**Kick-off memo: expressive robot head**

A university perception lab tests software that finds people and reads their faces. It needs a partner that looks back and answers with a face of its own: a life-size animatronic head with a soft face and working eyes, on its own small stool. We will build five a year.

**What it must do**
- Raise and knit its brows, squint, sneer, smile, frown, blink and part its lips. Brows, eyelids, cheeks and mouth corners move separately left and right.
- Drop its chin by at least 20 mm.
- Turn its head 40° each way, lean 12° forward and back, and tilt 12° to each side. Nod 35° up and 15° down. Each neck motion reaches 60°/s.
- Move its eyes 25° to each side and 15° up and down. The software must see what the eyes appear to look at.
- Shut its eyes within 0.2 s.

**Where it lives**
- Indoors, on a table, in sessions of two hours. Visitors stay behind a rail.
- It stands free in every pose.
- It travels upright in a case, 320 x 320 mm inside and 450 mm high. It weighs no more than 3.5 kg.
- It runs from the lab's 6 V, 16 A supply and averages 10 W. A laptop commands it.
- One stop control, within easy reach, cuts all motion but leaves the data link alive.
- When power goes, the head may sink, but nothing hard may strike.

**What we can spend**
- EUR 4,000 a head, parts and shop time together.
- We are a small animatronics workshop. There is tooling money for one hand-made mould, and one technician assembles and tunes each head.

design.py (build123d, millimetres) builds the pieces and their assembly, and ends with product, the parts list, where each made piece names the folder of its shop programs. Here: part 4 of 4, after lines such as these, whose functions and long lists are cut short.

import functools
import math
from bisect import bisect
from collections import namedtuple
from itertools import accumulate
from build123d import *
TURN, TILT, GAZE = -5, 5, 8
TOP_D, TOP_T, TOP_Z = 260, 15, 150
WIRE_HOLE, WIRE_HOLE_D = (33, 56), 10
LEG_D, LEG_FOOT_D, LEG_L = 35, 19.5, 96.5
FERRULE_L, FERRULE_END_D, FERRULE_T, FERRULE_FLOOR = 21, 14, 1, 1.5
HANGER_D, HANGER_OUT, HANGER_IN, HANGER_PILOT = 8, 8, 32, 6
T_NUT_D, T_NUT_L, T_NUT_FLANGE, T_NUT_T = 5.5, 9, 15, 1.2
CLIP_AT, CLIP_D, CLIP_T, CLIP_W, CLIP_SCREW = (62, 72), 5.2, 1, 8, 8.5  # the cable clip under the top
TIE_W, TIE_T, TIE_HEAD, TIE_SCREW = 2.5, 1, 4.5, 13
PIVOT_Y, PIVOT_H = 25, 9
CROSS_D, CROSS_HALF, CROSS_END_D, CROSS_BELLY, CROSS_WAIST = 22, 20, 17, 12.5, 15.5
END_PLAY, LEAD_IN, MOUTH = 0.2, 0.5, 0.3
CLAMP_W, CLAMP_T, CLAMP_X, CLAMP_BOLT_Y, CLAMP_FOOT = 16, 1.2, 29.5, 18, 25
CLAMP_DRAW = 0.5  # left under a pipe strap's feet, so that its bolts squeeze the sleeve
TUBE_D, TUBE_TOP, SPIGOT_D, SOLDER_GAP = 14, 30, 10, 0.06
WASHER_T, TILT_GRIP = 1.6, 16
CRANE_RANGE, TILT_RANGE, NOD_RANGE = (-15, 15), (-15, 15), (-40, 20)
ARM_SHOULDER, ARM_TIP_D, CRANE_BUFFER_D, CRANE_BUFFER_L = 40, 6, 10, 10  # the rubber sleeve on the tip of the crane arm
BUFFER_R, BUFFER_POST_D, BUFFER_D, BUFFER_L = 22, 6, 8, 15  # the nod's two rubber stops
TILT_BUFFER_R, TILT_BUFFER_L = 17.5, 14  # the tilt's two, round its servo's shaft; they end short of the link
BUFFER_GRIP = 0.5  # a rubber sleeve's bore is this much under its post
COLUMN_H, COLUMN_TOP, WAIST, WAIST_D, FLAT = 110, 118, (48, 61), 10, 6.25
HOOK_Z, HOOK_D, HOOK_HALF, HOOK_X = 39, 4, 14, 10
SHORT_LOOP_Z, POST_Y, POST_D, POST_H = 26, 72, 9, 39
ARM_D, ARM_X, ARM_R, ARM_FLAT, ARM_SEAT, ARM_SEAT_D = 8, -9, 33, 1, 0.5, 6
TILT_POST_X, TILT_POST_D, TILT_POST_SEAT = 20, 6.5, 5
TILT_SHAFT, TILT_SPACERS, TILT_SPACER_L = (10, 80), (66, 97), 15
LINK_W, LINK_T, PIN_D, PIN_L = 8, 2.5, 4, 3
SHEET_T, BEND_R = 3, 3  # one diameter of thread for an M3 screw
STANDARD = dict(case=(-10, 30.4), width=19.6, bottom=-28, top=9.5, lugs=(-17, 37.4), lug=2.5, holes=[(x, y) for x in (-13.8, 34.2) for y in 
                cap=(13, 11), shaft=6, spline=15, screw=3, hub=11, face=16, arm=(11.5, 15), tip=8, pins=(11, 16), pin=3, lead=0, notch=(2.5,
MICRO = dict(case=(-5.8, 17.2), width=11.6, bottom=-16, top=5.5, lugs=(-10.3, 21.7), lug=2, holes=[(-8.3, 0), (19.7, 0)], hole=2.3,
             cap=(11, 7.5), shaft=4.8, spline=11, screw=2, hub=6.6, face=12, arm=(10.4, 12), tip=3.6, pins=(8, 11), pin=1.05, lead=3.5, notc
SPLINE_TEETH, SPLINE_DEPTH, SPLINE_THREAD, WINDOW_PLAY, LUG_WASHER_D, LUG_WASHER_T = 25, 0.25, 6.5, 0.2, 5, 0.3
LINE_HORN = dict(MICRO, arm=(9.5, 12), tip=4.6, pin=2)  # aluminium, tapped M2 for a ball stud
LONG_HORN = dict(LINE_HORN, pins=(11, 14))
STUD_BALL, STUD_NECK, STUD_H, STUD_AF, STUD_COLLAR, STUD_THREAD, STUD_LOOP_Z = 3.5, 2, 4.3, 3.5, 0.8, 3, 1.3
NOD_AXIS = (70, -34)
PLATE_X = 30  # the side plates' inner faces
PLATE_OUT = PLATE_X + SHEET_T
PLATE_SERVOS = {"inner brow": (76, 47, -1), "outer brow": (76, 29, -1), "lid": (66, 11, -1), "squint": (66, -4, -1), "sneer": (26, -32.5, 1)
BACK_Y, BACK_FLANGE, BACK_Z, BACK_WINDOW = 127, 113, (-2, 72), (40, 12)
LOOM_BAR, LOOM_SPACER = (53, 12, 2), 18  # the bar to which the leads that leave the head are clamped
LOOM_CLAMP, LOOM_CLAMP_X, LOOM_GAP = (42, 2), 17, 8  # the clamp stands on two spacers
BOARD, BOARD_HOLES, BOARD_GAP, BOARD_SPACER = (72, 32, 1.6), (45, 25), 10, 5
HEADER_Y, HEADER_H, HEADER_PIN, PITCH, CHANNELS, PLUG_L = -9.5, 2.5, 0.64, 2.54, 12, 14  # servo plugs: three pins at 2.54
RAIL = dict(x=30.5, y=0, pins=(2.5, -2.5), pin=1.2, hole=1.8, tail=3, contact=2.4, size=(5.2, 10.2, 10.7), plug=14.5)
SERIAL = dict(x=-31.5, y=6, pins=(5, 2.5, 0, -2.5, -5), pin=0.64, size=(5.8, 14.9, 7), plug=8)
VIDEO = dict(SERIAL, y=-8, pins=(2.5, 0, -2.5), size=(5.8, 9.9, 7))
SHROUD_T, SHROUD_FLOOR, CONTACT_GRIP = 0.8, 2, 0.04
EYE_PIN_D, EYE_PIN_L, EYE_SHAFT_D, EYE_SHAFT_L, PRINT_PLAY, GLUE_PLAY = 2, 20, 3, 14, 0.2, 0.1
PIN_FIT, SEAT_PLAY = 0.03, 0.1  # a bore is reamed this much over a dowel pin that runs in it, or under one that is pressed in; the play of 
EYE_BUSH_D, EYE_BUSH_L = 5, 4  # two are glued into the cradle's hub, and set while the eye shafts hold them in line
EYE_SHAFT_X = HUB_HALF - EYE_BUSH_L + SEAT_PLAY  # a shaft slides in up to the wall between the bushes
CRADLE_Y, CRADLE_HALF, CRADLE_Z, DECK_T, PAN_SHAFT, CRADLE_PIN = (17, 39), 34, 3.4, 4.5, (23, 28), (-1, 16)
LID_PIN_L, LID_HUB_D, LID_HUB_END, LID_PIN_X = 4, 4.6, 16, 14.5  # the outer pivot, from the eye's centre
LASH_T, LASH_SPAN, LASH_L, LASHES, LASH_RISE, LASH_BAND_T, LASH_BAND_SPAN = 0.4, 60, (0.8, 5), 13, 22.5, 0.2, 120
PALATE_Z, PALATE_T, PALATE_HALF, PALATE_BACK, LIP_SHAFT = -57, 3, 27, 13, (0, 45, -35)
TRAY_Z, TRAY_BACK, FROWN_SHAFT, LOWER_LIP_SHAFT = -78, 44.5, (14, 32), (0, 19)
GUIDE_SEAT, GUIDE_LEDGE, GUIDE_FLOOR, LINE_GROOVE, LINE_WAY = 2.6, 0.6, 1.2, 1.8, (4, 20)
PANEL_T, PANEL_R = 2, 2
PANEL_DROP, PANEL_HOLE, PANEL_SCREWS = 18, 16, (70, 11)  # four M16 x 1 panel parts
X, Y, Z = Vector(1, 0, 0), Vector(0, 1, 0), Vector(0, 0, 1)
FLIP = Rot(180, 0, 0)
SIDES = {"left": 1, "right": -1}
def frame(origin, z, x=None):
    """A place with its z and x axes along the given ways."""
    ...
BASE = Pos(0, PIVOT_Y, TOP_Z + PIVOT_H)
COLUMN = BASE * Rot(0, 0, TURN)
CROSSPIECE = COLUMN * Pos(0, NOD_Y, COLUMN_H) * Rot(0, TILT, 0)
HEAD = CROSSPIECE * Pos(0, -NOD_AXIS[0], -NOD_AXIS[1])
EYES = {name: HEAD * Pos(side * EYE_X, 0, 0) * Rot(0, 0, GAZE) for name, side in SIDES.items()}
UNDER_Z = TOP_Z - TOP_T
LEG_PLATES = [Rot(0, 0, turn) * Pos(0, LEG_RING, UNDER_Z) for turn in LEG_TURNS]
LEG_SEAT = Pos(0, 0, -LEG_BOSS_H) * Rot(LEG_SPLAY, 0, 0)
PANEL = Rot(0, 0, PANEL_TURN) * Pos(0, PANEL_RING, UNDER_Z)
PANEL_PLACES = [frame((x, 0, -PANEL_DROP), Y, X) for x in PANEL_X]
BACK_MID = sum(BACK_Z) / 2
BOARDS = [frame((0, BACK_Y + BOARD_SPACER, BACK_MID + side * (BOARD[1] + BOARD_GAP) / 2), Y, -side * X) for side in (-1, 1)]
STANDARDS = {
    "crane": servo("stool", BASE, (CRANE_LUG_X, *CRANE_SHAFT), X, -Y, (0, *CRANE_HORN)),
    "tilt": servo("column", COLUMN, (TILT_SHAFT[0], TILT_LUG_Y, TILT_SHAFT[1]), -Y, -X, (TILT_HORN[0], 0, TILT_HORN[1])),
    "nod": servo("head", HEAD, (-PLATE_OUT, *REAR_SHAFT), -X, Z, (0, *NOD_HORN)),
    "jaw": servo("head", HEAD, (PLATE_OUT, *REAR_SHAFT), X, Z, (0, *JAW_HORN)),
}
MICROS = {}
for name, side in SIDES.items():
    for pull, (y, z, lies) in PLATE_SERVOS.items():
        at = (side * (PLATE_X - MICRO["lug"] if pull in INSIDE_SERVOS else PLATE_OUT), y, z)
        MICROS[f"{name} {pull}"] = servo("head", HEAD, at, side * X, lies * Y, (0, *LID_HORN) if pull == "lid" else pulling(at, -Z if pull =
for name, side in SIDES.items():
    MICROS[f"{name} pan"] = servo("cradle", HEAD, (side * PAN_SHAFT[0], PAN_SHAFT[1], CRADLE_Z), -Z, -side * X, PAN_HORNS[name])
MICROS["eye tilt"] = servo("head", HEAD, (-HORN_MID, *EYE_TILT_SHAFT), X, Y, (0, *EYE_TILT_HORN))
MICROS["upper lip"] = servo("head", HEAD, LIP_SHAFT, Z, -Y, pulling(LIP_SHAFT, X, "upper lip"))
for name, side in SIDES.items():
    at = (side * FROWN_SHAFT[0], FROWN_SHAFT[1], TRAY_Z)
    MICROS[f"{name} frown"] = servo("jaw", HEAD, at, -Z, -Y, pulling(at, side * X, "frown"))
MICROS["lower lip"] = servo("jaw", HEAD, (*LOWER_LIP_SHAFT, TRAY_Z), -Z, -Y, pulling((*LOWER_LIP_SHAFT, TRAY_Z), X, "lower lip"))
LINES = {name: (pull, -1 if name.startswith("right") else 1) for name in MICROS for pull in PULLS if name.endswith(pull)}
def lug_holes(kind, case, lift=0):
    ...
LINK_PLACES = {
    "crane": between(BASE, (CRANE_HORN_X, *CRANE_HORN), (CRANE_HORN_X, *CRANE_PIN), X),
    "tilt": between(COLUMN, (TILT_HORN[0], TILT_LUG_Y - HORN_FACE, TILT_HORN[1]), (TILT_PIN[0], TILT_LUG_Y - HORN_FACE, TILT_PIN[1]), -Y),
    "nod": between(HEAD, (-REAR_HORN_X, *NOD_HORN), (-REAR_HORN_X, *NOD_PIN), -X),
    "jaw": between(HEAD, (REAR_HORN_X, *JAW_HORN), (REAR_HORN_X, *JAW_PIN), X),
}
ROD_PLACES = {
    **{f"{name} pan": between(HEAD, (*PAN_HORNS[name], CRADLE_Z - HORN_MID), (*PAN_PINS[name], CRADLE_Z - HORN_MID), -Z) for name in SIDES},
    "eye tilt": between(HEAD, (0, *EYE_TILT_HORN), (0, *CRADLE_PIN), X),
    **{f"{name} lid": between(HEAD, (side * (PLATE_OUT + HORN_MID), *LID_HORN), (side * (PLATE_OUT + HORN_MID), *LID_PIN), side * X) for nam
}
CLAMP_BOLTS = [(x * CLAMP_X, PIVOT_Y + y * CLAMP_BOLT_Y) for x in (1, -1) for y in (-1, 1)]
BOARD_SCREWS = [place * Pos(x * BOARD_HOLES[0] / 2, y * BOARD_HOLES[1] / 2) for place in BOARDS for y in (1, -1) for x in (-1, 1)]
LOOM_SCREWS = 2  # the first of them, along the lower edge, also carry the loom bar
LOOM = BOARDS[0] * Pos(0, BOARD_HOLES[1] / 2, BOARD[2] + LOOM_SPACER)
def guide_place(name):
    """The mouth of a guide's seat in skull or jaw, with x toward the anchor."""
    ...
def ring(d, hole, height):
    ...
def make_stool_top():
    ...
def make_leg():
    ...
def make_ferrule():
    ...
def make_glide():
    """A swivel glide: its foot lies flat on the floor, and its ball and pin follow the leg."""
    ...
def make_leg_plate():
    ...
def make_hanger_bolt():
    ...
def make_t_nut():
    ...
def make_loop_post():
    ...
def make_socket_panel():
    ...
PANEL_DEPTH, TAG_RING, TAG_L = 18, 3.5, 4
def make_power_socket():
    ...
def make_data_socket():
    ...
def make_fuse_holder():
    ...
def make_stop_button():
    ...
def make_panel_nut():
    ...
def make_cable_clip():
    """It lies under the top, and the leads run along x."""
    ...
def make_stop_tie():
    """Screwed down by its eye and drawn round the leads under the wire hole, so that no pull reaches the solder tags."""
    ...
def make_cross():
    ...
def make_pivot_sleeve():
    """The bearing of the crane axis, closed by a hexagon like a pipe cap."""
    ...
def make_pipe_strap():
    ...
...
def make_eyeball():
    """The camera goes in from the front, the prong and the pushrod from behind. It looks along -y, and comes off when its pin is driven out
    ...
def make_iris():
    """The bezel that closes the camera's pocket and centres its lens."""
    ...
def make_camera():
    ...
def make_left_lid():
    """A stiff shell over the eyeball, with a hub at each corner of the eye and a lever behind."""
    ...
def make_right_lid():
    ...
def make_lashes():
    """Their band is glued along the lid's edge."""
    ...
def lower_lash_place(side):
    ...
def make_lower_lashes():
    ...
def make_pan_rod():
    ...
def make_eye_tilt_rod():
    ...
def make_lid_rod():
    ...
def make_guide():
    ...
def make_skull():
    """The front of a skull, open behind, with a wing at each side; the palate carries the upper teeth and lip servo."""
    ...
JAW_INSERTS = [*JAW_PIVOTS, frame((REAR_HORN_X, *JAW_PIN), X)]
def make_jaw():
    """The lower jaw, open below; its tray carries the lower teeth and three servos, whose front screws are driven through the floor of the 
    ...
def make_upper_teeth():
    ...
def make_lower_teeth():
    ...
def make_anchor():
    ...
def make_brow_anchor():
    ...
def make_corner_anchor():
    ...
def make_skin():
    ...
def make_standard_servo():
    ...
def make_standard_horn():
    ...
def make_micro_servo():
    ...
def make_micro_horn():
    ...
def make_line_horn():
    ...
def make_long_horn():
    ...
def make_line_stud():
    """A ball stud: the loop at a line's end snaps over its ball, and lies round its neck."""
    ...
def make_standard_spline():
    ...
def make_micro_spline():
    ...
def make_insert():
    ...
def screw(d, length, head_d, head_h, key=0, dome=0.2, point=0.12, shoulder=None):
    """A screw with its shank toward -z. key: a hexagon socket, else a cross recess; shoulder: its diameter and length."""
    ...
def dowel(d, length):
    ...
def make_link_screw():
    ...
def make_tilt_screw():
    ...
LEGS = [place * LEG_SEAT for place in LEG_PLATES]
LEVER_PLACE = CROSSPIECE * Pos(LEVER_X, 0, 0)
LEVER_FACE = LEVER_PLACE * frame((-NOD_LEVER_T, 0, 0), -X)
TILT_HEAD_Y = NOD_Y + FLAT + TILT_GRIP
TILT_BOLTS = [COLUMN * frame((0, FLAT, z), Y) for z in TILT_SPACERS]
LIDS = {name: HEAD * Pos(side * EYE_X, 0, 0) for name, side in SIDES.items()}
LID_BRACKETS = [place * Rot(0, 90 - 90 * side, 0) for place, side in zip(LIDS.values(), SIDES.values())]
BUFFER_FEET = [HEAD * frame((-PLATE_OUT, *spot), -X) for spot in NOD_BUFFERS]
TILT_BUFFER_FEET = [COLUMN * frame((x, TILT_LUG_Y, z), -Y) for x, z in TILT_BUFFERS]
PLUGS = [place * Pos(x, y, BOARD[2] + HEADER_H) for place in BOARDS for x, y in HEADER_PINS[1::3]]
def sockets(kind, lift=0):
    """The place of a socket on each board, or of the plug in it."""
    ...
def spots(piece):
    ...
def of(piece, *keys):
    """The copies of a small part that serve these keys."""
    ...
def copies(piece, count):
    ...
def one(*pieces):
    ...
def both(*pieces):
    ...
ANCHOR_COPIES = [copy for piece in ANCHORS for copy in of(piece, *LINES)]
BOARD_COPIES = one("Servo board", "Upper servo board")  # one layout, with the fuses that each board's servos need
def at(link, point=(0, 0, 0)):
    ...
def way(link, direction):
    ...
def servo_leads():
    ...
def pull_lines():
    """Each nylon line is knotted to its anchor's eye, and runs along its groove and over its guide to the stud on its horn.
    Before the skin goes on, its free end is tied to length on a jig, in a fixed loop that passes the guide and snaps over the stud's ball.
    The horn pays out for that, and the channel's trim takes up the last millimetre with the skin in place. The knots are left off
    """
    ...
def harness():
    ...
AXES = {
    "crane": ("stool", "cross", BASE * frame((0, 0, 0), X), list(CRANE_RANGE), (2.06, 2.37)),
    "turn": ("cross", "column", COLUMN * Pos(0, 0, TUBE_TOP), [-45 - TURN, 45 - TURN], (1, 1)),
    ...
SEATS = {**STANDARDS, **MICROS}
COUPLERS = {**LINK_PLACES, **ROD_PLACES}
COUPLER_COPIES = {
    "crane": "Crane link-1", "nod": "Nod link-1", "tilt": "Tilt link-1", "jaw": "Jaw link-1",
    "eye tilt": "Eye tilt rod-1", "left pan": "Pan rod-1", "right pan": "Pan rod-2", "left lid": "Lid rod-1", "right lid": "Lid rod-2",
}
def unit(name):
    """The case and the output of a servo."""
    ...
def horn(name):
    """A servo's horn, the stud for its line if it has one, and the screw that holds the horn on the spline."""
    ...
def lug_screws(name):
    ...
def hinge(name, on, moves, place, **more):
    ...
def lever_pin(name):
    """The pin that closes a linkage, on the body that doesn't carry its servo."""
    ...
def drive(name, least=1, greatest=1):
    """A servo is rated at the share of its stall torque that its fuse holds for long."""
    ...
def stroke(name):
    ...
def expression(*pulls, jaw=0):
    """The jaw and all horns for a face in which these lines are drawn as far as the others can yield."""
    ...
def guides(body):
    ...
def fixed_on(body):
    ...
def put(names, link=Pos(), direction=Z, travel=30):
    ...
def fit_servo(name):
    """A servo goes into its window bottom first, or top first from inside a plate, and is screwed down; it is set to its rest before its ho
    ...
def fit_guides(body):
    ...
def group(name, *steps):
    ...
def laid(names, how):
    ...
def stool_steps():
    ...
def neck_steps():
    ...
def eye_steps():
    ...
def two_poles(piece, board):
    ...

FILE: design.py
def board_steps():
    plugs, count = copies("Servo plug", len(PLUGS)), len(BOARD_SCREWS)
    boards = [
        group(f"board {k}", {"put": [board]}, put([f"{kind} header-{k}" for kind in ("Servo", "Serial", "Camera")], HEAD, Y), put([f"Rail header-{k}", *two_poles("Rail pin", k)], HEAD, Y))
        for k, board in enumerate(BOARD_COPIES, 1)
    ]
    rails = [[f"Rail plug-{k}", *two_poles("Rail contact", k)] for k in (1, 2)]
    screws = copies("Board screw", count - LOOM_SCREWS) + both("Loom screw")
    layers = copies("Board spacer", count), ["@board 1", "@board 2"], both("Loom spacer"), one("Loom bar"), screws, plugs[::2], plugs[1::2], *rails, both("Serial plug", "Camera plug")
    return boards + [put(names, HEAD, Y) for names in layers]


def head_steps():
    steps = [{"put": one("Crosspiece")}, put(one("Tilt post"), HEAD, Y)]
    for k, ((name, side), rear) in enumerate(zip(SIDES.items(), ("jaw", "nod")), 1):
        servos = [step for servo_name in (*(f"{name} {pull}" for pull in PLATE_SERVOS), rear) for step in fit_servo(servo_name)]
        buffers = [put(of("Screw M3", "buffers"), HEAD, X), put(both("Buffer post"), HEAD, -X), put(both("Nod buffer"), HEAD, -X)] if rear == "nod" else []
        steps += [group(f"{name} plate", {"put": [f"Side plate-{k}"]}, put([f"Nod bush-{k}"], HEAD, -side * X), *servos, *buffers), put([f"@{name} plate"], HEAD, side * X, 50)]
    return steps + [
        group("eyes", *eye_steps()),
        put(["@eyes"], HEAD, -Y, 70),
        put(one("Board bracket"), HEAD, Y),
        put(one("Grommet"), HEAD, Y),
        *[put(of("Bridge screw", name) + of("Screw M3", f"{name} back"), HEAD, side * X, 15) for name, side in SIDES.items()],
        laid(both("Lid rod"), "threaded"),
        *[put(names, HEAD, -X, 15) for names in (one("Nod lever"), one("Lever washer"), one("Lever screw"), one("Nod link"), of("Link screw", "nod horn", "nod lever"))],
        *board_steps(),
        group("jaw", {"put": one("Jaw")}, put(["Insert-1", "Insert-3"], HEAD, X), put(["Insert-2"], HEAD, -X), put(one("Lower teeth"), HEAD, Z), *fit_guides("jaw"),
              *fit_servo("left frown"), *fit_servo("right frown"), *fit_servo("lower lip")),
        group("skull", {"put": one("Skull")}, put(one("Upper teeth"), HEAD, -Z), *fit_guides("head"), *fit_servo("upper lip")),
        put(["@skull"], HEAD, -Y, 130),
        put(["@jaw"], HEAD, -Z, 70),
        *[put(of("Screw M3", f"{name} skull") + of("Link screw", f"{name} hinge"), HEAD, side * X, 35) for name, side in SIDES.items()],
        put(one("Jaw link"), LINK_PLACES["jaw"], -X, 80),
        put(of("Link screw", "jaw horn", "jaw lever"), HEAD, X, 12),
    ]


def top_steps():
    return [
        put(["Tilt washer-1"], COLUMN, -Y),
        put(["@head"], COLUMN, -Y, 100),
        put(["Tilt washer-2"], COLUMN, Y),
        put(one("Tilt screw"), COLUMN, Y),
        put(of("Link screw", "tilt lever"), COLUMN, Y, 12),
        laid(one("Left loop", "Right loop"), "tied"),
        group("loom clamp", {"put": one("Loom clamp")}, put(["Loom pad-2"], HEAD, -Y)),
        *[put(names, HEAD, Y) for names in (["Loom pad-1"], both("Clamp spacer"), ["@loom clamp"], both("Clamp screw"))],
        group("face", {"put": ANCHOR_COPIES}, laid(one("Skin"), "poured"), put(both("Lower lashes"), HEAD, -Y)),
        put(both("Lashes"), HEAD, -Y),
        put(["@face"], HEAD, -Y, 100),
    ]


# ======== The product
def made(name, material, finish, **more):
    return {name: {"folder": name.lower().replace(" ", "_"), "material": material, "finish": finish, **more}}


def bought(name, what, material=None, finish=None, **more):
    return {name: {"bought": what, **({"material": material, "finish": finish} if material else {}), **more}}


def thread(male, d, pitch, start, end):
    return {"male": male, "d": d, "pitch": pitch, "from": list(start), "to": list(end)}


def axial(male, d, pitch, start, end):
    return [thread(male, d, pitch, (0, 0, start), (0, 0, end))]


def horn_threads(kind, pitch):
    return [thread(False, kind["pin"], pitch, *[(x, 0, z) for z in kind["arm"]]) for x in kind["pins"]]


if __name__ == "__main__":
    leg, ferrule, glide, leg_plate, hanger_bolt, t_nut, panel_nut = make_leg(), make_ferrule(), make_glide(), make_leg_plate(), make_hanger_bolt(), make_t_nut(), make_panel_nut()
    sleeve, pipe_strap, side_plate, nod_bush = make_pivot_sleeve(), make_pipe_strap(), make_side_plate(), make_nod_bush()
    board, header, plug = make_servo_board(), make_servo_header(), make_servo_plug()
    rail_pin, rail_contact = make_rail_pin(), make_rail_contact()
    camera_header, camera_plug, guide = make_camera_header(), make_camera_plug(), make_guide()
    lid_bracket, lid_pin, lower_lashes = make_lid_bracket(), dowel(EYE_PIN_D, LID_PIN_L), make_lower_lashes()
    eye_bush, buffer_post, nod_buffer = ring(EYE_BUSH_D, EYE_SHAFT_D + PIN_FIT, EYE_BUSH_L), ring(BUFFER_POST_D, 3, BUFFER_L), ring(BUFFER_D, BUFFER_POST_D - BUFFER_GRIP, BUFFER_L)
    tilt_buffer_post, tilt_buffer = ring(BUFFER_POST_D, 3, TILT_BUFFER_L), ring(BUFFER_D, BUFFER_POST_D - BUFFER_GRIP, TILT_BUFFER_L)
    rail_header, rail_plug, serial_header, serial_plug = make_rail_header(), make_rail_plug(), make_serial_header(), make_serial_plug()
    eyeball, iris, camera, lashes, pan_rod, lid_rod = make_eyeball(), make_iris(), make_camera(), make_lashes(), make_pan_rod(), make_lid_rod()
    standard_servo, standard_spline, standard_horn = make_standard_servo(), make_standard_spline(), make_standard_horn()
    micro_servo, micro_spline, micro_horn = make_micro_servo(), make_micro_spline(), make_micro_horn()
    line_horn, long_horn, line_stud = make_line_horn(), make_long_horn(), make_line_stud()
    anchor, brow_anchor, corner_anchor = make_anchor(), make_brow_anchor(), make_corner_anchor()
    wood_screw, bridge_screw, lug_screw = screw(3.5, 13, 6.6, 2.9, point=0.4), screw(2.9, 9.5, 5.5, 2.4, point=0.4), screw(2.2, 6.5, 4.2, 1.8, point=0.4)
    screw_m3, screw_m2, spacer_screw, board_screw = screw(3, 6, 5.6, 2.4), screw(2, 5, 4, 1.6), screw(3, 25, 5.6, 2.4), screw(2.5, 10, 5, 2.1)
    strap_bolt, horn_screw, link_screw = screw(4, 16, 7.6, 2.2, key=2.5, dome=0.7), screw(3, 6, 5.7, 1.65, key=2, dome=0.7), make_link_screw()
    eye_pin, eye_shaft, pinch_screw = dowel(EYE_PIN_D, EYE_PIN_L), dowel(EYE_SHAFT_D, EYE_SHAFT_L), screw(2.2, 9.5, 4.2, 1.8, point=0.4)
    tilt_spacer, board_spacer, tilt_washer, insert = ring(6, 3.2, TILT_SPACER_L), ring(5, 2.7, BOARD_SPACER), ring(12, 6.4, WASHER_T), make_insert()
    lug_washer, loom_spacer, loom_screw = ring(LUG_WASHER_D, 2.2, LUG_WASHER_T), ring(5, 2.7, LOOM_SPACER), screw(2.5, 30, 5, 2.1)
    loom_pad, clamp_spacer, clamp_screw = make_loom_pad(), ring(5, 2.7, LOOM_GAP), screw(2.5, 12, 5, 2.1)
    loop_places = [frame(top, Vector(way(COLUMN, Y)).cross(foot - top), foot - top) for top, foot in LOOP_ENDS]

    assembly = Compound(children=[
        Pos(0, 0, TOP_Z) * make_stool_top(),  # Stool top-1
        *[place * leg_plate for place in LEG_PLATES],  # Leg plate
        *[place * leg for place in LEGS],  # Leg
        *[place * hanger_bolt for place in LEGS],  # Hanger bolt
        *[place * Pos(0, 0, -LEG_L) * ferrule for place in LEGS],  # Ferrule
        *[place * Pos(0, 0, -LEG_L - FERRULE_L) * glide for place in LEGS],  # Glide
        *[place * wood_screw for place in spots("Wood screw")],  # Wood screw
        *[Pos(x, y, UNDER_Z) * t_nut for x, y in CLAMP_BOLTS],  # T-nut
        Pos(0, PIVOT_Y + POST_Y, TOP_Z) * make_loop_post(),  # Loop post-1
        Pos(0, PIVOT_Y + POST_Y, TOP_Z + POST_H) * screw(3.5, 50, 6.6, 2.9, point=0.4),  # Post screw-1
        PANEL * make_socket_panel(),  # Socket panel-1
        PANEL * PANEL_PLACES[0] * make_power_socket(),  # Power socket-1
        PANEL * PANEL_PLACES[1] * make_fuse_holder(),  # Fuse holder-1
        PANEL * PANEL_PLACES[2] * make_stop_button(),  # Stop button-1
        PANEL * PANEL_PLACES[3] * make_data_socket(),  # Data socket-1
        *[PANEL * place * Pos(0, 0, -PANEL_T) * FLIP * panel_nut for place in PANEL_PLACES],  # Panel nut
        Pos(*CLIP_AT, UNDER_Z) * make_cable_clip(),  # Cable clip-1
        Pos(*WIRE_HOLE, UNDER_Z - TIE_W / 2) * make_stop_tie(),  # Stop tie-1
        BASE * make_crane_bracket(),  # Crane bracket-1
        BASE * make_crane_stop(),  # Crane stop-1
        BASE * frame((ARM_X, ARM_SHOULDER, 0), Y) * ring(CRANE_BUFFER_D, ARM_TIP_D - BUFFER_GRIP, CRANE_BUFFER_L),  # Crane buffer-1
        *[BASE * frame((side * (CROSS_HALF + END_PLAY), 0, 0), side * X, Y) * sleeve for side in SIDES.values()],  # Pivot sleeve
        *[BASE * Pos(side * CLAMP_X, 0, 0) * pipe_strap for side in SIDES.values()],  # Pipe strap
        *[Pos(x, y, TOP_Z + CLAMP_DRAW + CLAMP_T) * strap_bolt for x, y in CLAMP_BOLTS],  # Strap bolt
        BASE * make_cross(),  # Cross-1
        BASE * make_neck_tube(),  # Neck tube-1
        BASE * Pos(ARM_X, 0, 0) * make_crane_arm(),  # Crane arm-1
        BASE * make_servo_strap(),  # Servo strap-1
        COLUMN * make_spindle(),  # Spindle-1
        COLUMN * Pos(0, 0, TUBE_TOP) * ring(16, 8.4, WASHER_T),  # Turn washer-1
        COLUMN * make_column(),  # Column-1
        COLUMN * Pos(0, 0, HOOK_Z) * make_hook_pin(),  # Hook pin-1
        COLUMN * make_tilt_bracket(),  # Tilt bracket-1
        *[place * tilt_buffer_post for place in TILT_BUFFER_FEET],  # Tilt buffer post
        *[place * tilt_buffer for place in TILT_BUFFER_FEET],  # Tilt buffer
        *[place * tilt_spacer for place in TILT_BOLTS],  # Tilt spacer
        *[place * Pos(0, 0, TILT_SPACER_L + SHEET_T) * spacer_screw for place in TILT_BOLTS],  # Spacer screw
        *[COLUMN * frame((0, y, COLUMN_H), Y) * tilt_washer for y in (-FLAT - WASHER_T, TILT_HEAD_Y - WASHER_T)],  # Tilt washer
        COLUMN * frame((0, TILT_HEAD_Y, COLUMN_H), Y) * make_tilt_screw(),  # Tilt screw-1
        CROSSPIECE * make_crosspiece(),  # Crosspiece-1
        CROSSPIECE * Pos(TILT_POST_X, 0, 0) * make_tilt_post(),  # Tilt post-1
        LEVER_PLACE * make_nod_lever(),  # Nod lever-1
        LEVER_FACE * ring(9, 4.3, 0.8),  # Lever washer-1
        LEVER_FACE * Pos(0, 0, 0.8) * screw(4, 8, 7.6, 2.2, key=2.5, dome=0.7),  # Lever screw-1
        loop_places[0] * make_left_loop(),  # Left loop-1
        loop_places[1] * make_right_loop(),  # Right loop-1
        BASE * frame((0, 0, SHORT_LOOP_Z), Z, Y) * make_short_loop(),  # Short loop-1

        LINK_PLACES["crane"] * make_crane_link(),  # Crane link-1
        LINK_PLACES["nod"] * make_nod_link(),  # Nod link-1
        LINK_PLACES["tilt"] * make_tilt_link(),  # Tilt link-1
        LINK_PLACES["jaw"] * make_jaw_link(),  # Jaw link-1
        *[place * link_screw for place in spots("Link screw")],  # Link screw
        *[HEAD * Pos(x, 0, 0) * side_plate for x in (0, -PLATE_X - PLATE_OUT)],  # Side plate
        *[HEAD * frame((side * PLATE_X, *NOD_AXIS), side * X) * nod_bush for side in SIDES.values()],  # Nod bush
        *[place * buffer_post for place in BUFFER_FEET],  # Buffer post
        *[place * nod_buffer for place in BUFFER_FEET],  # Nod buffer
        *[place * standard_servo for place in spots("Standard servo")],  # Standard servo
        *[place * standard_spline for place in spots("Standard spline")],  # Standard spline
        *[place * horn_screw for place in spots("Horn screw")],  # Horn screw
        *[place * standard_horn for place in spots("Standard horn")],  # Standard horn
        *[place * micro_servo for place in spots("Micro servo")],  # Micro servo
        *[place * micro_spline for place in spots("Micro spline")],  # Micro spline
        *[place * micro_servo for place in spots("Strong servo")],  # Strong servo
        *[place * micro_spline for place in spots("Strong spline")],  # Strong spline
        *[place * micro_horn for place in spots("Micro horn")],  # Micro horn
        *[place * line_horn for place in spots("Line horn")],  # Line horn
        *[place * long_horn for place in spots("Long horn")],  # Long horn
        *[place * line_stud for place in spots("Line stud")],  # Line stud
        *[place * screw_m3 for place in spots("Screw M3")],  # Screw M3
        *[place * screw_m2 for place in spots("Screw M2")],  # Screw M2
        *[place * lug_washer for place in spots("Lug washer")],  # Lug washer
        *[place * lug_screw for place in spots("Lug screw")],  # Lug screw
        HEAD * make_board_bracket(),  # Board bracket-1
        HEAD * frame((0, BACK_Y - SHEET_T, BACK_MID), Y, X) * make_grommet(),  # Grommet-1
        HEAD * BOARDS[0] * board,  # Servo board-1
        HEAD * BOARDS[1] * board,  # Upper servo board-1
        *[HEAD * place * Pos(0, 0, BOARD[2]) * header for place in BOARDS],  # Servo header
        *[HEAD * place * plug for place in PLUGS],  # Servo plug
        *[place * rail_header for place in sockets(RAIL)],  # Rail header
        *[place * rail_plug for place in sockets(RAIL, SHROUD_FLOOR)],  # Rail plug
        *[place * Pos(0, y) * rail_pin for place in sockets(RAIL) for y in RAIL["pins"]],  # Rail pin
        *[place * Pos(0, y) * rail_contact for place in sockets(RAIL, SHROUD_FLOOR) for y in RAIL["pins"]],  # Rail contact
        *[place * serial_header for place in sockets(SERIAL)],  # Serial header
        *[place * serial_plug for place in sockets(SERIAL, SHROUD_FLOOR)],  # Serial plug
        *[place * camera_header for place in sockets(VIDEO)],  # Camera header
        *[place * camera_plug for place in sockets(VIDEO, SHROUD_FLOOR)],  # Camera plug
        *[HEAD * place * Pos(0, 0, -BOARD_SPACER) * board_spacer for place in BOARD_SCREWS],  # Board spacer
        *[HEAD * place * Pos(0, 0, BOARD[2]) * board_screw for place in BOARD_SCREWS[LOOM_SCREWS:]],  # Board screw
        *[HEAD * place * Pos(0, 0, BOARD[2]) * loom_spacer for place in BOARD_SCREWS[:LOOM_SCREWS]],  # Loom spacer
        HEAD * LOOM * make_loom_bar(),  # Loom bar-1
        *[HEAD * place * Pos(0, 0, BOARD[2] + LOOM_SPACER + LOOM_BAR[2]) * loom_screw for place in BOARD_SCREWS[:LOOM_SCREWS]],  # Loom screw
        HEAD * LOOM * Pos(0, 0, LOOM_BAR[2] + LOOM_GAP) * make_loom_clamp(),  # Loom clamp-1
        *[HEAD * LOOM * Pos(0, 0, LOOM_BAR[2]) * place * loom_pad for place in (Pos(), Pos(0, 0, LOOM_GAP) * FLIP)],  # Loom pad
        *[HEAD * LOOM * place * clamp_spacer for place in LOOM_POSTS],  # Clamp spacer
        *[HEAD * LOOM * place * Pos(0, 0, LOOM_GAP + LOOM_CLAMP[1]) * clamp_screw for place in LOOM_POSTS],  # Clamp screw
        HEAD * make_eye_bridge(),  # Eye bridge-1
        *[place * bridge_screw for place in spots("Bridge screw")],  # Bridge screw
        *[HEAD * frame((side * EYE_SHAFT_X, 0, 0), side * X) * eye_shaft for side in SIDES.values()],  # Eye shaft
        *[HEAD * place * pinch_screw for place in PINCH_SEATS],  # Pinch screw
        HEAD * make_eye_cradle(),  # Eye cradle-1
        *[HEAD * end * FLIP * eye_bush for end in HUB_ENDS],  # Eye bush
        *[place * eyeball for place in EYES.values()],  # Eyeball
        *[place * camera for place in EYES.values()],  # Camera
        *[place * iris for place in EYES.values()],  # Iris
        *[place * Pos(0, 0, -EYE_PIN_L / 2) * eye_pin for place in LIDS.values()],  # Eye pin
        LIDS["left"] * make_left_lid(),  # Left lid-1
        LIDS["right"] * make_right_lid(),  # Right lid-1
        *[place * lid_bracket for place in LID_BRACKETS],  # Lid bracket
        *[place * frame((LID_PIN_X, 0, 0), X) * lid_pin for place in LID_BRACKETS],  # Lid pin
        *[place * Rot(-LASH_RISE, 0, 0) * lashes for place in LIDS.values()],  # Lashes
        *[ROD_PLACES[f"{name} pan"] * pan_rod for name in SIDES],  # Pan rod
        *[ROD_PLACES[f"{name} lid"] * lid_rod for name in SIDES],  # Lid rod
        ROD_PLACES["eye tilt"] * make_eye_tilt_rod(),  # Eye tilt rod-1
        HEAD * make_skull(),  # Skull-1
        HEAD * Pos(0, 0, PALATE_Z) * Rot(0, 180, 0) * make_upper_teeth(),  # Upper teeth-1
        HEAD * make_jaw(),  # Jaw-1
        HEAD * Pos(0, 0, TRAY_Z + DECK_T) * make_lower_teeth(),  # Lower teeth-1
        *[HEAD * place * insert for place in JAW_INSERTS],  # Insert
        HEAD * make_skin(),  # Skin-1
        *[HEAD * lower_lash_place(side) * lower_lashes for side in SIDES.values()],  # Lower lashes
        *[place * anchor for place in spots("Anchor")],  # Anchor
        *[place * brow_anchor for place in spots("Brow anchor")],  # Brow anchor
        *[place * corner_anchor for place in spots("Corner anchor")],  # Corner anchor
        *[HEAD * guide_place(name) * Pos(0, 0, -GUIDE_SEAT) * guide for name in LINES],  # Guide
    ])

    BRASS, SHEET_BRASS, ALLOY, BONE = ("brass C360", "brass"), ("brass C260", "brass"), ("aluminium 5052-H32", "aluminium"), ("PA12", "#e9e4d6 plastic")
    FLESH, BLACK, ZINC, HORN_ALLOY = "#f0c79e plastic", ("ABS", "black plastic"), ("mild steel S235", "zinc steel"), ("aluminium 6061-T6", "aluminium")
    STANDARD_NAME, MICRO_NAME = "standard servo, metal gears, 6 V 1.5 A 1.1 N m", "micro servo, metal gears, 6 V 0.4 A 0.22 N m"
    STRONG_NAME, RAIL_HEADER, RAIL_PLUG = "micro servo, metal gears, 6 V 0.5 A 0.35 N m", "keyed header XT30, 2 pins at 5, 15 A", "keyed plug XT30, 2 pins at 5, 15 A"
    LOOP_NAME = "rubber cord 3, tied to a loop 135 round when slack"  # the knot is left off
    PANEL_THREAD, MICRO_THREAD = axial(True, PANEL_HOLE, 1, 0, -PANEL_DEPTH), axial(False, 2, 0.4, MICRO["spline"], MICRO["spline"] - SPLINE_THREAD)

    product = {
        "name": "Expressive android head on a stool",
        "yearly": 5,
        "pieces": {
            **made("Stool top", "plywood", "maple"),
            **made("Leg", "beech", "beech"),
            **made("Ferrule", "brass C360", "#4a3a24 paint"),
            **made("Loop post", *BRASS),
            **made("Socket panel", *ALLOY),
            **made("Crane stop", "PA12", "black plastic"),
            **made("Crane bracket", *ALLOY, threads=[thread(False, 3, 0.5, at(place), at(place, -SHEET_T * Z)) for place in lug_holes(STANDARD, STANDARDS["crane"]["case"])]),
            **made("Pivot sleeve", "phosphor bronze", "phosphor bronze"),
            **made("Cross", *BRASS),
            **made("Neck tube", *BRASS),
            **made("Crane arm", *BRASS),
            **made("Servo strap", "steel DC01", "grey paint"),
            **made("Spindle", "stainless steel 303", "stainless steel"),
            **made("Column", *BRASS),
            **made("Hook pin", "stainless steel 303", "stainless steel"),
            **made("Tilt bracket", *ALLOY),
            **made("Crosspiece", *BRASS),
            **made("Tilt post", *BRASS),
            **made("Nod lever", *SHEET_BRASS),
            **made("Crane link", *SHEET_BRASS),
            **made("Nod link", *SHEET_BRASS),
            **made("Tilt link", *SHEET_BRASS),
            **made("Jaw link", *SHEET_BRASS),
            **made("Side plate", *ALLOY),
            **made("Board bracket", *ALLOY),
            **made("Loom bar", *ALLOY),
            **made("Loom clamp", *ALLOY),
            **made("Servo board", "FR4", "green plastic"),
            **made("Upper servo board", "FR4", "green plastic"),
            **made("Eye bridge", *BONE),
            **made("Eye cradle", *BONE),
            **made("Lid bracket", *BONE),
            **made("Eyeball", "resin", "white plastic"),
            **made("Iris", "resin", "#39425c plastic"),
            **made("Left lid", "resin", FLESH),
            **made("Right lid", "resin", FLESH),
            **made("Pan rod", "spring steel", "steel"),
            **made("Lid rod", "spring steel", "steel"),
            **made("Eye tilt rod", "spring steel", "steel"),
            **made("Skull", *BONE),
            **made("Jaw", *BONE),
            **made("Upper teeth", "resin", "#f2ecdc plastic"),
            **made("Lower teeth", "resin", "#f2ecdc plastic"),
            # Urethane rubber of Shore A 15, foamed to 0.6 g/cm3: E is about 0.17 MPa, and 1.2 N draws an anchor 1 mm. The drives are sized for its mass as a solid
            **made("Skin", "rubber", FLESH),
            **made("Anchor", "fabric", FLESH),
            **made("Brow anchor", "fabric", FLESH),
            **made("Corner anchor", "fabric", FLESH),
            **bought("Leg plate", "angled leg plate M8, 10 degrees", *ZINC, grams=32, threads=[thread(False, HANGER_D, 1.25, at(LEG_SEAT), at(LEG_SEAT, (HANGER_OUT + 2) * Z))]),
            **bought("Pipe strap", "two-hole pipe clip 18", *ZINC),
            **bought("Hanger bolt", "hanger bolt M8 x 40", *ZINC, threads=axial(True, HANGER_D, 1.25, 0, HANGER_OUT) + axial(True, HANGER_D, -3, 0, -HANGER_IN)),
            **bought("Glide", "swivel glide 12 with pin", "mild steel S235", "chrome", grams=4),
            **bought("T-nut", "T-nut M4 x 9", *ZINC, threads=axial(False, 4, 0.7, 0, T_NUT_L)),
            **bought("Power socket", "DC power inlet socket M16, 6 V 16 A", "zinc", "chrome", grams=12, threads=PANEL_THREAD),
            **bought("Data socket", "panel socket M16, 5 poles, 2 A", "zinc", "chrome", grams=12, threads=PANEL_THREAD),
            **bought("Fuse holder", "panel fuse holder M16, 16 A, with a slow 10 A fuse", *BLACK, grams=8, threads=PANEL_THREAD),
            **bought("Stop button", "latching stop switch M16, 12 V 16 A", "ABS", "red plastic", grams=14, threads=PANEL_THREAD),
            **bought("Panel nut", "panel nut M16 x 1", "brass C360", "chrome", threads=axial(False, PANEL_HOLE, 1, 0, 3)),
            **bought("Standard servo", STANDARD_NAME, *BLACK, grams=52),
            **bought("Standard spline", STANDARD_NAME, *BRASS, grams=3, threads=axial(False, 3, 0.5, STANDARD["spline"], STANDARD["spline"] - SPLINE_THREAD)),
            **bought("Standard horn", "horn 20 for spline 6, 25 teeth, tapped M3", *HORN_ALLOY, grams=3, threads=horn_threads(STANDARD, 0.5)),
            **bought("Micro servo", MICRO_NAME, *BLACK, grams=13),
            **bought("Micro spline", MICRO_NAME, *BRASS, grams=1, threads=MICRO_THREAD),
            **bought("Strong servo", STRONG_NAME, *BLACK, grams=15),
            **bought("Strong spline", STRONG_NAME, *BRASS, grams=1, threads=MICRO_THREAD),
            **bought("Micro horn", "horn 13 for spline 4.8, 25 teeth", "PA6", "white plastic"),
            **bought("Line horn", "horn 13 for spline 4.8, 25 teeth, tapped M2", *HORN_ALLOY, threads=horn_threads(LINE_HORN, 0.4)),
            **bought("Long horn", "horn 16 for spline 4.8, 25 teeth, tapped M2", *HORN_ALLOY, threads=horn_threads(LONG_HORN, 0.4)),
            **bought("Line stud", "ball stud 3.5, M2 x 3", "stainless steel 303", "stainless steel", threads=axial(True, 2, 0.4, 0, -STUD_THREAD)),
            **bought("Servo header", "pin header 3 x 12, pitch 2.54", *BLACK, grams=2),
            **bought("Servo plug", "servo plug, 3 pins at 2.54", *BLACK, grams=0.5),  # the supply is on the middle pin, so a reversed plug does no harm
            **bought("Rail header", RAIL_HEADER, "PA6", "yellow plastic"),
            **bought("Rail pin", RAIL_HEADER, *BRASS),
            **bought("Rail plug", RAIL_PLUG, "PA6", "yellow plastic"),
            **bought("Rail contact", RAIL_PLUG, *BRASS),
            **bought("Serial header", "keyed header, 5 pins at 2.5", "PA6", "white plastic"),
            **bought("Serial plug", "keyed plug, 5 pins at 2.5", "PA6", "white plastic"),
            **bought("Camera header", "keyed header, 3 pins at 2.5", "PA6", "white plastic"),
            **bought("Camera plug", "keyed plug, 3 pins at 2.5", "PA6", "white plastic"),
            **bought("Camera", "camera module 8 x 8 with lens, 5 V 0.1 A", *BLACK, grams=1),
            **bought("Lashes", "strip lashes 32", "PA6", "#2a1a14 plastic", flexible=True),
            **bought("Lower lashes", "lower strip lashes 18", "PA6", "#2a1a14 plastic", flexible=True),
            **bought("Left loop", LOOP_NAME, "rubber NR", "black rubber"),
            **bought("Right loop", LOOP_NAME, "rubber NR", "black rubber"),
            **bought("Short loop", "rubber cord 3, tied to a loop 100 round when slack", "rubber NR", "black rubber"),
            **bought("Nod bush", "flanged plain bush 8 x 10 x 3", "acetal (POM)", "#d8cf9a plastic"),
            **bought("Eye bush", "plain bush 3 x 5 x 4", "sintered bronze", "phosphor bronze"),
            **bought("Buffer post", "threaded spacer 6 x 15, M3", *BRASS, threads=axial(False, 3, 0.5, 0, BUFFER_L)),
            **bought("Nod buffer", "rubber sleeve 8 x 5.5 x 15", "rubber", "black rubber"),
            **bought("Tilt buffer post", "threaded spacer 6 x 14, M3", *BRASS, threads=axial(False, 3, 0.5, 0, TILT_BUFFER_L)),
            **bought("Tilt buffer", "rubber sleeve 8 x 5.5 x 14", "rubber", "black rubber"),
            **bought("Crane buffer", "rubber sleeve 10 x 5.5 x 10", "rubber", "black rubber"),
            **bought("Guide", "ceramic guide ring 6 x 2.5 x 2", "ceramic", "dark grey plastic", grams=0.2),
            **bought("Tilt spacer", "spacer 6 x 3.2 x 15", *BRASS),
            **bought("Board spacer", "spacer 5 x 2.7 x 5", "PA6", "white plastic"),
            **bought("Loom spacer", "spacer 5 x 2.7 x 18", *BRASS),
            **bought("Clamp spacer", "spacer 5 x 2.7 x 8", *BRASS),
            **bought("Loom pad", "self-adhesive sponge rubber strip 12 x 5, 28 long", "foam", "black rubber"),
            **bought("Stop tie", "cable tie 2.5 with an eye for a screw 3.5", "PA6", "black plastic"),
            **bought("Cable clip", "cable clip 5 for a screw 3.5", "PA6", "black plastic"),
            **bought("Grommet", "oval grommet 40 x 12 for sheet 3", "rubber", "black rubber"),
            **bought("Link screw", "shoulder screw 4 x 3, M3, with locking patch", "stainless steel 304", "stainless steel", threads=axial(True, 3, 0.5, -PIN_L, -PIN_L - 4)),
            **bought("Tilt screw", "shoulder screw 6 x 16, M5, with locking patch", "alloy steel 42CrMo4", "blackened steel", threads=axial(True, 5, 0.8, -TILT_GRIP, -TILT_GRIP - 9.5)),
            **bought("Wood screw", "TAPPING 3.5x13"),
            **bought("Post screw", "TAPPING 3.5x50"),
            **bought("Bridge screw", "TAPPING 2.9x9.5"),
            **bought("Lug screw", "TAPPING 2.2x6.5"),
            **bought("Pinch screw", "TAPPING 2.2x9.5"),
            **bought("Strap bolt", "ISO7380 M4x16"),
            **bought("Horn screw", "ISO7380 M3x6"),
            **bought("Lever screw", "ISO7380 M4x8"),
            **bought("Lever washer", "ISO7089 M4"),
            **bought("Screw M3", "ISO7045 M3x6"),
            **bought("Spacer screw", "ISO7045 M3x25"),
            **bought("Board screw", "ISO7045 M2.5x10"),
            **bought("Loom screw", "ISO7045 M2.5x30"),
            **bought("Clamp screw", "ISO7045 M2.5x12"),
            **bought("Screw M2", "ISO7045 M2x5"),
            **bought("Lug washer", "ISO7089 M2"),
            **bought("Turn washer", "NYLON M8"),
            **bought("Tilt washer", "NYLON M6"),
            **bought("Eye shaft", "ISO2338 3x14"),
            **bought("Eye pin", "ISO2338 2x20"),
            **bought("Lid pin", "ISO2338 2x4"),
            **bought("Insert", "INSERT M3x4"),
        },
        "bodies": {
            "stool": one("Stool top"),
            "cross": one("Cross", "Neck tube", "Crane arm", "Crane buffer", "Servo strap") + unit("turn")[:1] + of("Screw M3", "strap") + lug_screws("turn") + of("Lug washer", "turn") + of("Link screw", "crane lever"),
            "column": one("Spindle", "Turn washer", "Column", "Hook pin", "Tilt bracket") + unit("turn")[1:] + both("Tilt spacer", "Spacer screw", "Tilt buffer post", "Tilt buffer") + of("Screw M3", "tilt buffers") + fixed_on("column"),
            "crosspiece": one("Crosspiece", "Tilt screw", "Tilt post", "Nod lever", "Lever washer", "Lever screw") + copies("Tilt washer", 2) + of("Link screw", "tilt lever", "nod lever"),
            "head": [
                *one("Board bracket", "Grommet", "Loom bar", "Loom clamp", "Eye bridge", "Skull", "Upper teeth", "Skin"), *fixed_on("head"), *ANCHOR_COPIES, *guides("head"),
                *both("Side plate", "Eye shaft", "Nod bush", "Pinch screw", "Servo header", "Rail header", "Rail plug", "Serial header", "Serial plug"),
                *copies("Rail pin", 4), *copies("Rail contact", 4), *both("Loom spacer", "Loom screw", "Loom pad", "Clamp spacer", "Clamp screw"),
                *both("Camera header", "Camera plug", "Buffer post", "Nod buffer", "Lower lashes"),
                *BOARD_COPIES, *copies("Servo plug", len(PLUGS)), *copies("Board spacer", len(BOARD_SCREWS)), *copies("Board screw", len(BOARD_SCREWS) - LOOM_SCREWS),
                *of("Bridge screw", *SIDES), *of("Screw M3", "left back", "right back", "left skull", "right skull", "buffers"),
            ],
            "jaw": one("Jaw", "Lower teeth") + copies("Insert", 3) + of("Link screw", "jaw lever", "left hinge", "right hinge") + fixed_on("jaw") + guides("jaw"),
            "cradle": one("Eye cradle") + both("Eye bush", "Eye pin", "Lid bracket", "Lid pin") + of("Lug screw", "left bracket", "right bracket") + fixed_on("cradle"),
            **{f"{name} eye": [f"{piece}-{k}" for piece in ("Eyeball", "Camera", "Iris")] for k, name in enumerate(SIDES, 1)},
            **{f"{name} lid": [f"{name.title()} lid-1", f"Lashes-{k}"] for k, name in enumerate(SIDES, 1)},
            **{f"{name} horn": unit(name)[1:] + horn(name) + of("Link screw", f"{name} horn") for name in SEATS},
            **{f"{name} link": [copy] for name, copy in COUPLER_COPIES.items()},
        },
        # Machine screws in metal go in with a medium thread locker, which isn't listed as glue
        "joins": [
            *[[f"T-nut-{k}", "Stool top-1", "press"] for k in range(1, 5)],  # held by prongs that are left off
            *[[f"{piece}-{k}", f"Leg-{k}", how] for k in range(1, 4) for piece, how in (("Ferrule", "glue"), ("Glide", "press"))],
            *[[f"Pipe strap-{k}", f"Pivot sleeve-{k}", "clamp"] for k in (1, 2)],
            ["Neck tube-1", "Cross-1", "solder"], ["Crane arm-1", "Cross-1", "solder"], ["Tilt post-1", "Crosspiece-1", "solder"],
            ["Hook pin-1", "Column-1", "press"], ["Loom pad-1", "Loom bar-1", "glue"], ["Loom pad-2", "Loom clamp-1", "glue"],
            *[[f"{pin}-{k}", seat, "press"] for k in (1, 2) for pin, seat in (("Eye pin", "Eye cradle-1"), ("Lid pin", f"Lid bracket-{k}"))],
            *[["Eye bridge-1", shaft, "clamp"] for shaft in both("Eye shaft")],
            *[[f"{piece}-{k}", seat, "glue"] for k in (1, 2) for piece, seat in (("Eye bush", "Eye cradle-1"), ("Lower lashes", "Skin-1"))],
            *[[f"Nod buffer-{k}", f"Buffer post-{k}", "press"] for k in (1, 2)], ["Crane buffer-1", "Crane arm-1", "press"],
            *[[f"Tilt buffer-{k}", f"Tilt buffer post-{k}", "press"] for k in (1, 2)],
            *[[copy, bone, "glue"] for body, bone in (("head", "Skull-1"), ("jaw", "Jaw-1")) for copy in guides(body)],
            *[[f"Nod bush-{k}", f"Side plate-{k}", "press"] for k in (1, 2)],
            *[[f"{piece}-{k}", f"Eyeball-{k}", "glue"] for k in (1, 2) for piece in ("Camera", "Iris")],
            *[[f"{kind} header-{k}", copy, "solder"] for k, copy in enumerate(BOARD_COPIES, 1) for kind in ("Servo", "Rail", "Serial", "Camera")],
            *[[pin, copy, "solder"] for k, copy in enumerate(BOARD_COPIES, 1) for pin in two_poles("Rail pin", k)],
            # Plugs hold by their sprung contacts, and pull off by hand
            *[[terminal, pin, "press"] for terminal, pin in zip(copies("Rail contact", 4), copies("Rail pin", 4))],
            *[[f"{kind} plug-{k}", f"{kind} header-{k}", "press"] for k in (1, 2) for kind in ("Serial", "Camera")],
            *[[copy, f"Servo header-{k // CHANNELS + 1}", "press"] for k, copy in enumerate(copies("Servo plug", len(PLUGS)))],
            ["Lashes-1", "Left lid-1", "glue"], ["Lashes-2", "Right lid-1", "glue"], ["Upper teeth-1", "Skull-1", "glue"], ["Lower teeth-1", "Jaw-1", "glue"],
            *[[copy, "Jaw-1", "press"] for copy in copies("Insert", 3)],  # knurled, and melted in
            # The skin is glued along the skull's rim from temple to temple, on the bridge of the nose and on the chin. It slides on the bone where the lines pull,
            # and its cheeks and bib fold forward to bare the skull's side windows, the studs, and the screws of the horns, the skull and the jaw.
            ["Skin-1", "Skull-1", "glue"], ["Skin-1", "Jaw-1", "glue"], *[["Skin-1", copy, "overmould"] for copy in ANCHOR_COPIES],
        ],
        # The jaw turns on its two pins, and the skin only stretches over it
        "joints": [
            *[hinge(name, on, moves, place, range=limits, **({"flexes": "Skin-1"} if name == "jaw" else {})) for name, (on, moves, place, limits, *_) in AXES.items()],
            *[hinge(name, MICROS[name]["body"], f"{name} horn", HEAD * MICROS[name]["horn"], range=stroke(name)) for name in LINES],
            *[hinge(f"{name} horn", SEATS[name]["body"], f"{name} horn", SEATS[name]["link"] * SEATS[name]["horn"]) for name in COUPLERS],
            *[hinge(f"{name} link", f"{name} horn", f"{name} link", place) for name, place in COUPLERS.items()],
        ],
        "loops": [lever_pin(name) for name in COUPLERS],
        # Without power the neck sinks onto rubber stops on crane, tilt and nod
        "stops": [
            *[{"joint": "crane", "at": end, "between": one("Crane buffer", "Crane stop")} for end in CRANE_RANGE],
            *[{"joint": "tilt", "at": end - TILT, "between": [*of("Standard horn", "tilt"), buffer]} for end, buffer in zip(TILT_RANGE, both("Tilt buffer"))],
            *[{"joint": "nod", "at": end, "between": ["Nod lever-1", buffer]} for end, buffer in zip(NOD_RANGE, both("Nod buffer"))],
        ],
        "drives": [drive(name, *reduction) for name, (*_, reduction) in AXES.items()] + [drive(name) for name in LINES],
        "springs": [
            *[{"copy": f"{name.title()} loop-1", "from": ["crosspiece", list(top)], "to": ["column", list(foot)]} for name, (top, foot) in zip(SIDES, LOOP_ENDS)],
            {"copy": "Short loop-1", "from": ["cross", at(BASE, (0, 0, SHORT_LOOP_Z))], "to": ["stool", at(BASE, (0, POST_Y, SHORT_LOOP_Z))]},
        ],
        # Servo rail: 6 V, 16 A from an outside supply, by the power socket, a slow 10 A fuse and the stop button, which cuts all drives.
        # A red and a black wire of 1 mm2 and a 15 A plug take it to each board: with all servos stalled, 8.3 A to the lower one and 7.4 A to the upper one.
        # Each board has twelve channels, each behind a resettable fuse for its kind of servo, which trips when that servo stalls:
        # micro 0.15 A held and 0.3 A tripping, strong micro 0.2 and 0.4 A, standard 0.75 and 1.5 A.
        # A servo (1.5 A standard, 0.4 or 0.5 A micro) holds its own driver and potentiometer, and has a three-core lead to one plug.
        # Logic rail: 5 V, 0.1 A on each board, by a diode from its regulator or from the laptop, so that it stays up when the stop button is pressed.
        # The controllers sense the servo rail and stop their pulses with it; they start again only on command, with sparse pulses that bring the servos in slowly.
        # Camera rail: 5 V, 0.2 A from the laptop; each camera's three-core lead plugs into one board.
        # The white lead (5 V, ground, serial line, two video lines) runs from the data socket to the upper board, and on to the lower one; it is drawn to one pole
        "cables": [*harness(), *servo_leads(), *pull_lines()],
        "order": [*stool_steps(), *neck_steps(), group("head", *head_steps()), *top_steps()],
        "show": [
            {"move": {"turn": -30, "left pan": -30, "right pan": -30, "tilt": -10}, "seconds": 1},
            {"move": {"left lid": 44, "right lid": 44}, "seconds": 0.4},
            {"move": {"left lid": 0, "right lid": 0}, "seconds": 0.4},
            {"move": {"turn": 35, "left pan": 15, "right pan": 15, "nod": -20, "crane": 10, "eye tilt": 12, "left lid": 8, "right lid": 8, **expression("inner brow", "outer brow")}, "seconds": 1.4},
            {"move": {"turn": 15, "left pan": 0, "right pan": 0, "nod": 0, "crane": -8, "tilt": 5, "eye tilt": 0, "left lid": 0, "right lid": 0, **expression("smile", "squint", "upper lip", jaw=12)}, "seconds": 1.2},
            {"move": {"nod": 12, "eye tilt": -18, "left lid": -10, "right lid": -10, **expression("frown", "sneer", "lower lip")}, "seconds": 0.9},
            {"move": {"turn": 0, "nod": 0, "crane": 0, "tilt": 0, "eye tilt": 0, "left lid": 0, "right lid": 0, **expression()}, "seconds": 0.9},
        ],
        "spec": {"grams": 2800, "volts": 6, "watts": 10},  # head and neck 2 kg, and an estimate for the stool
    }
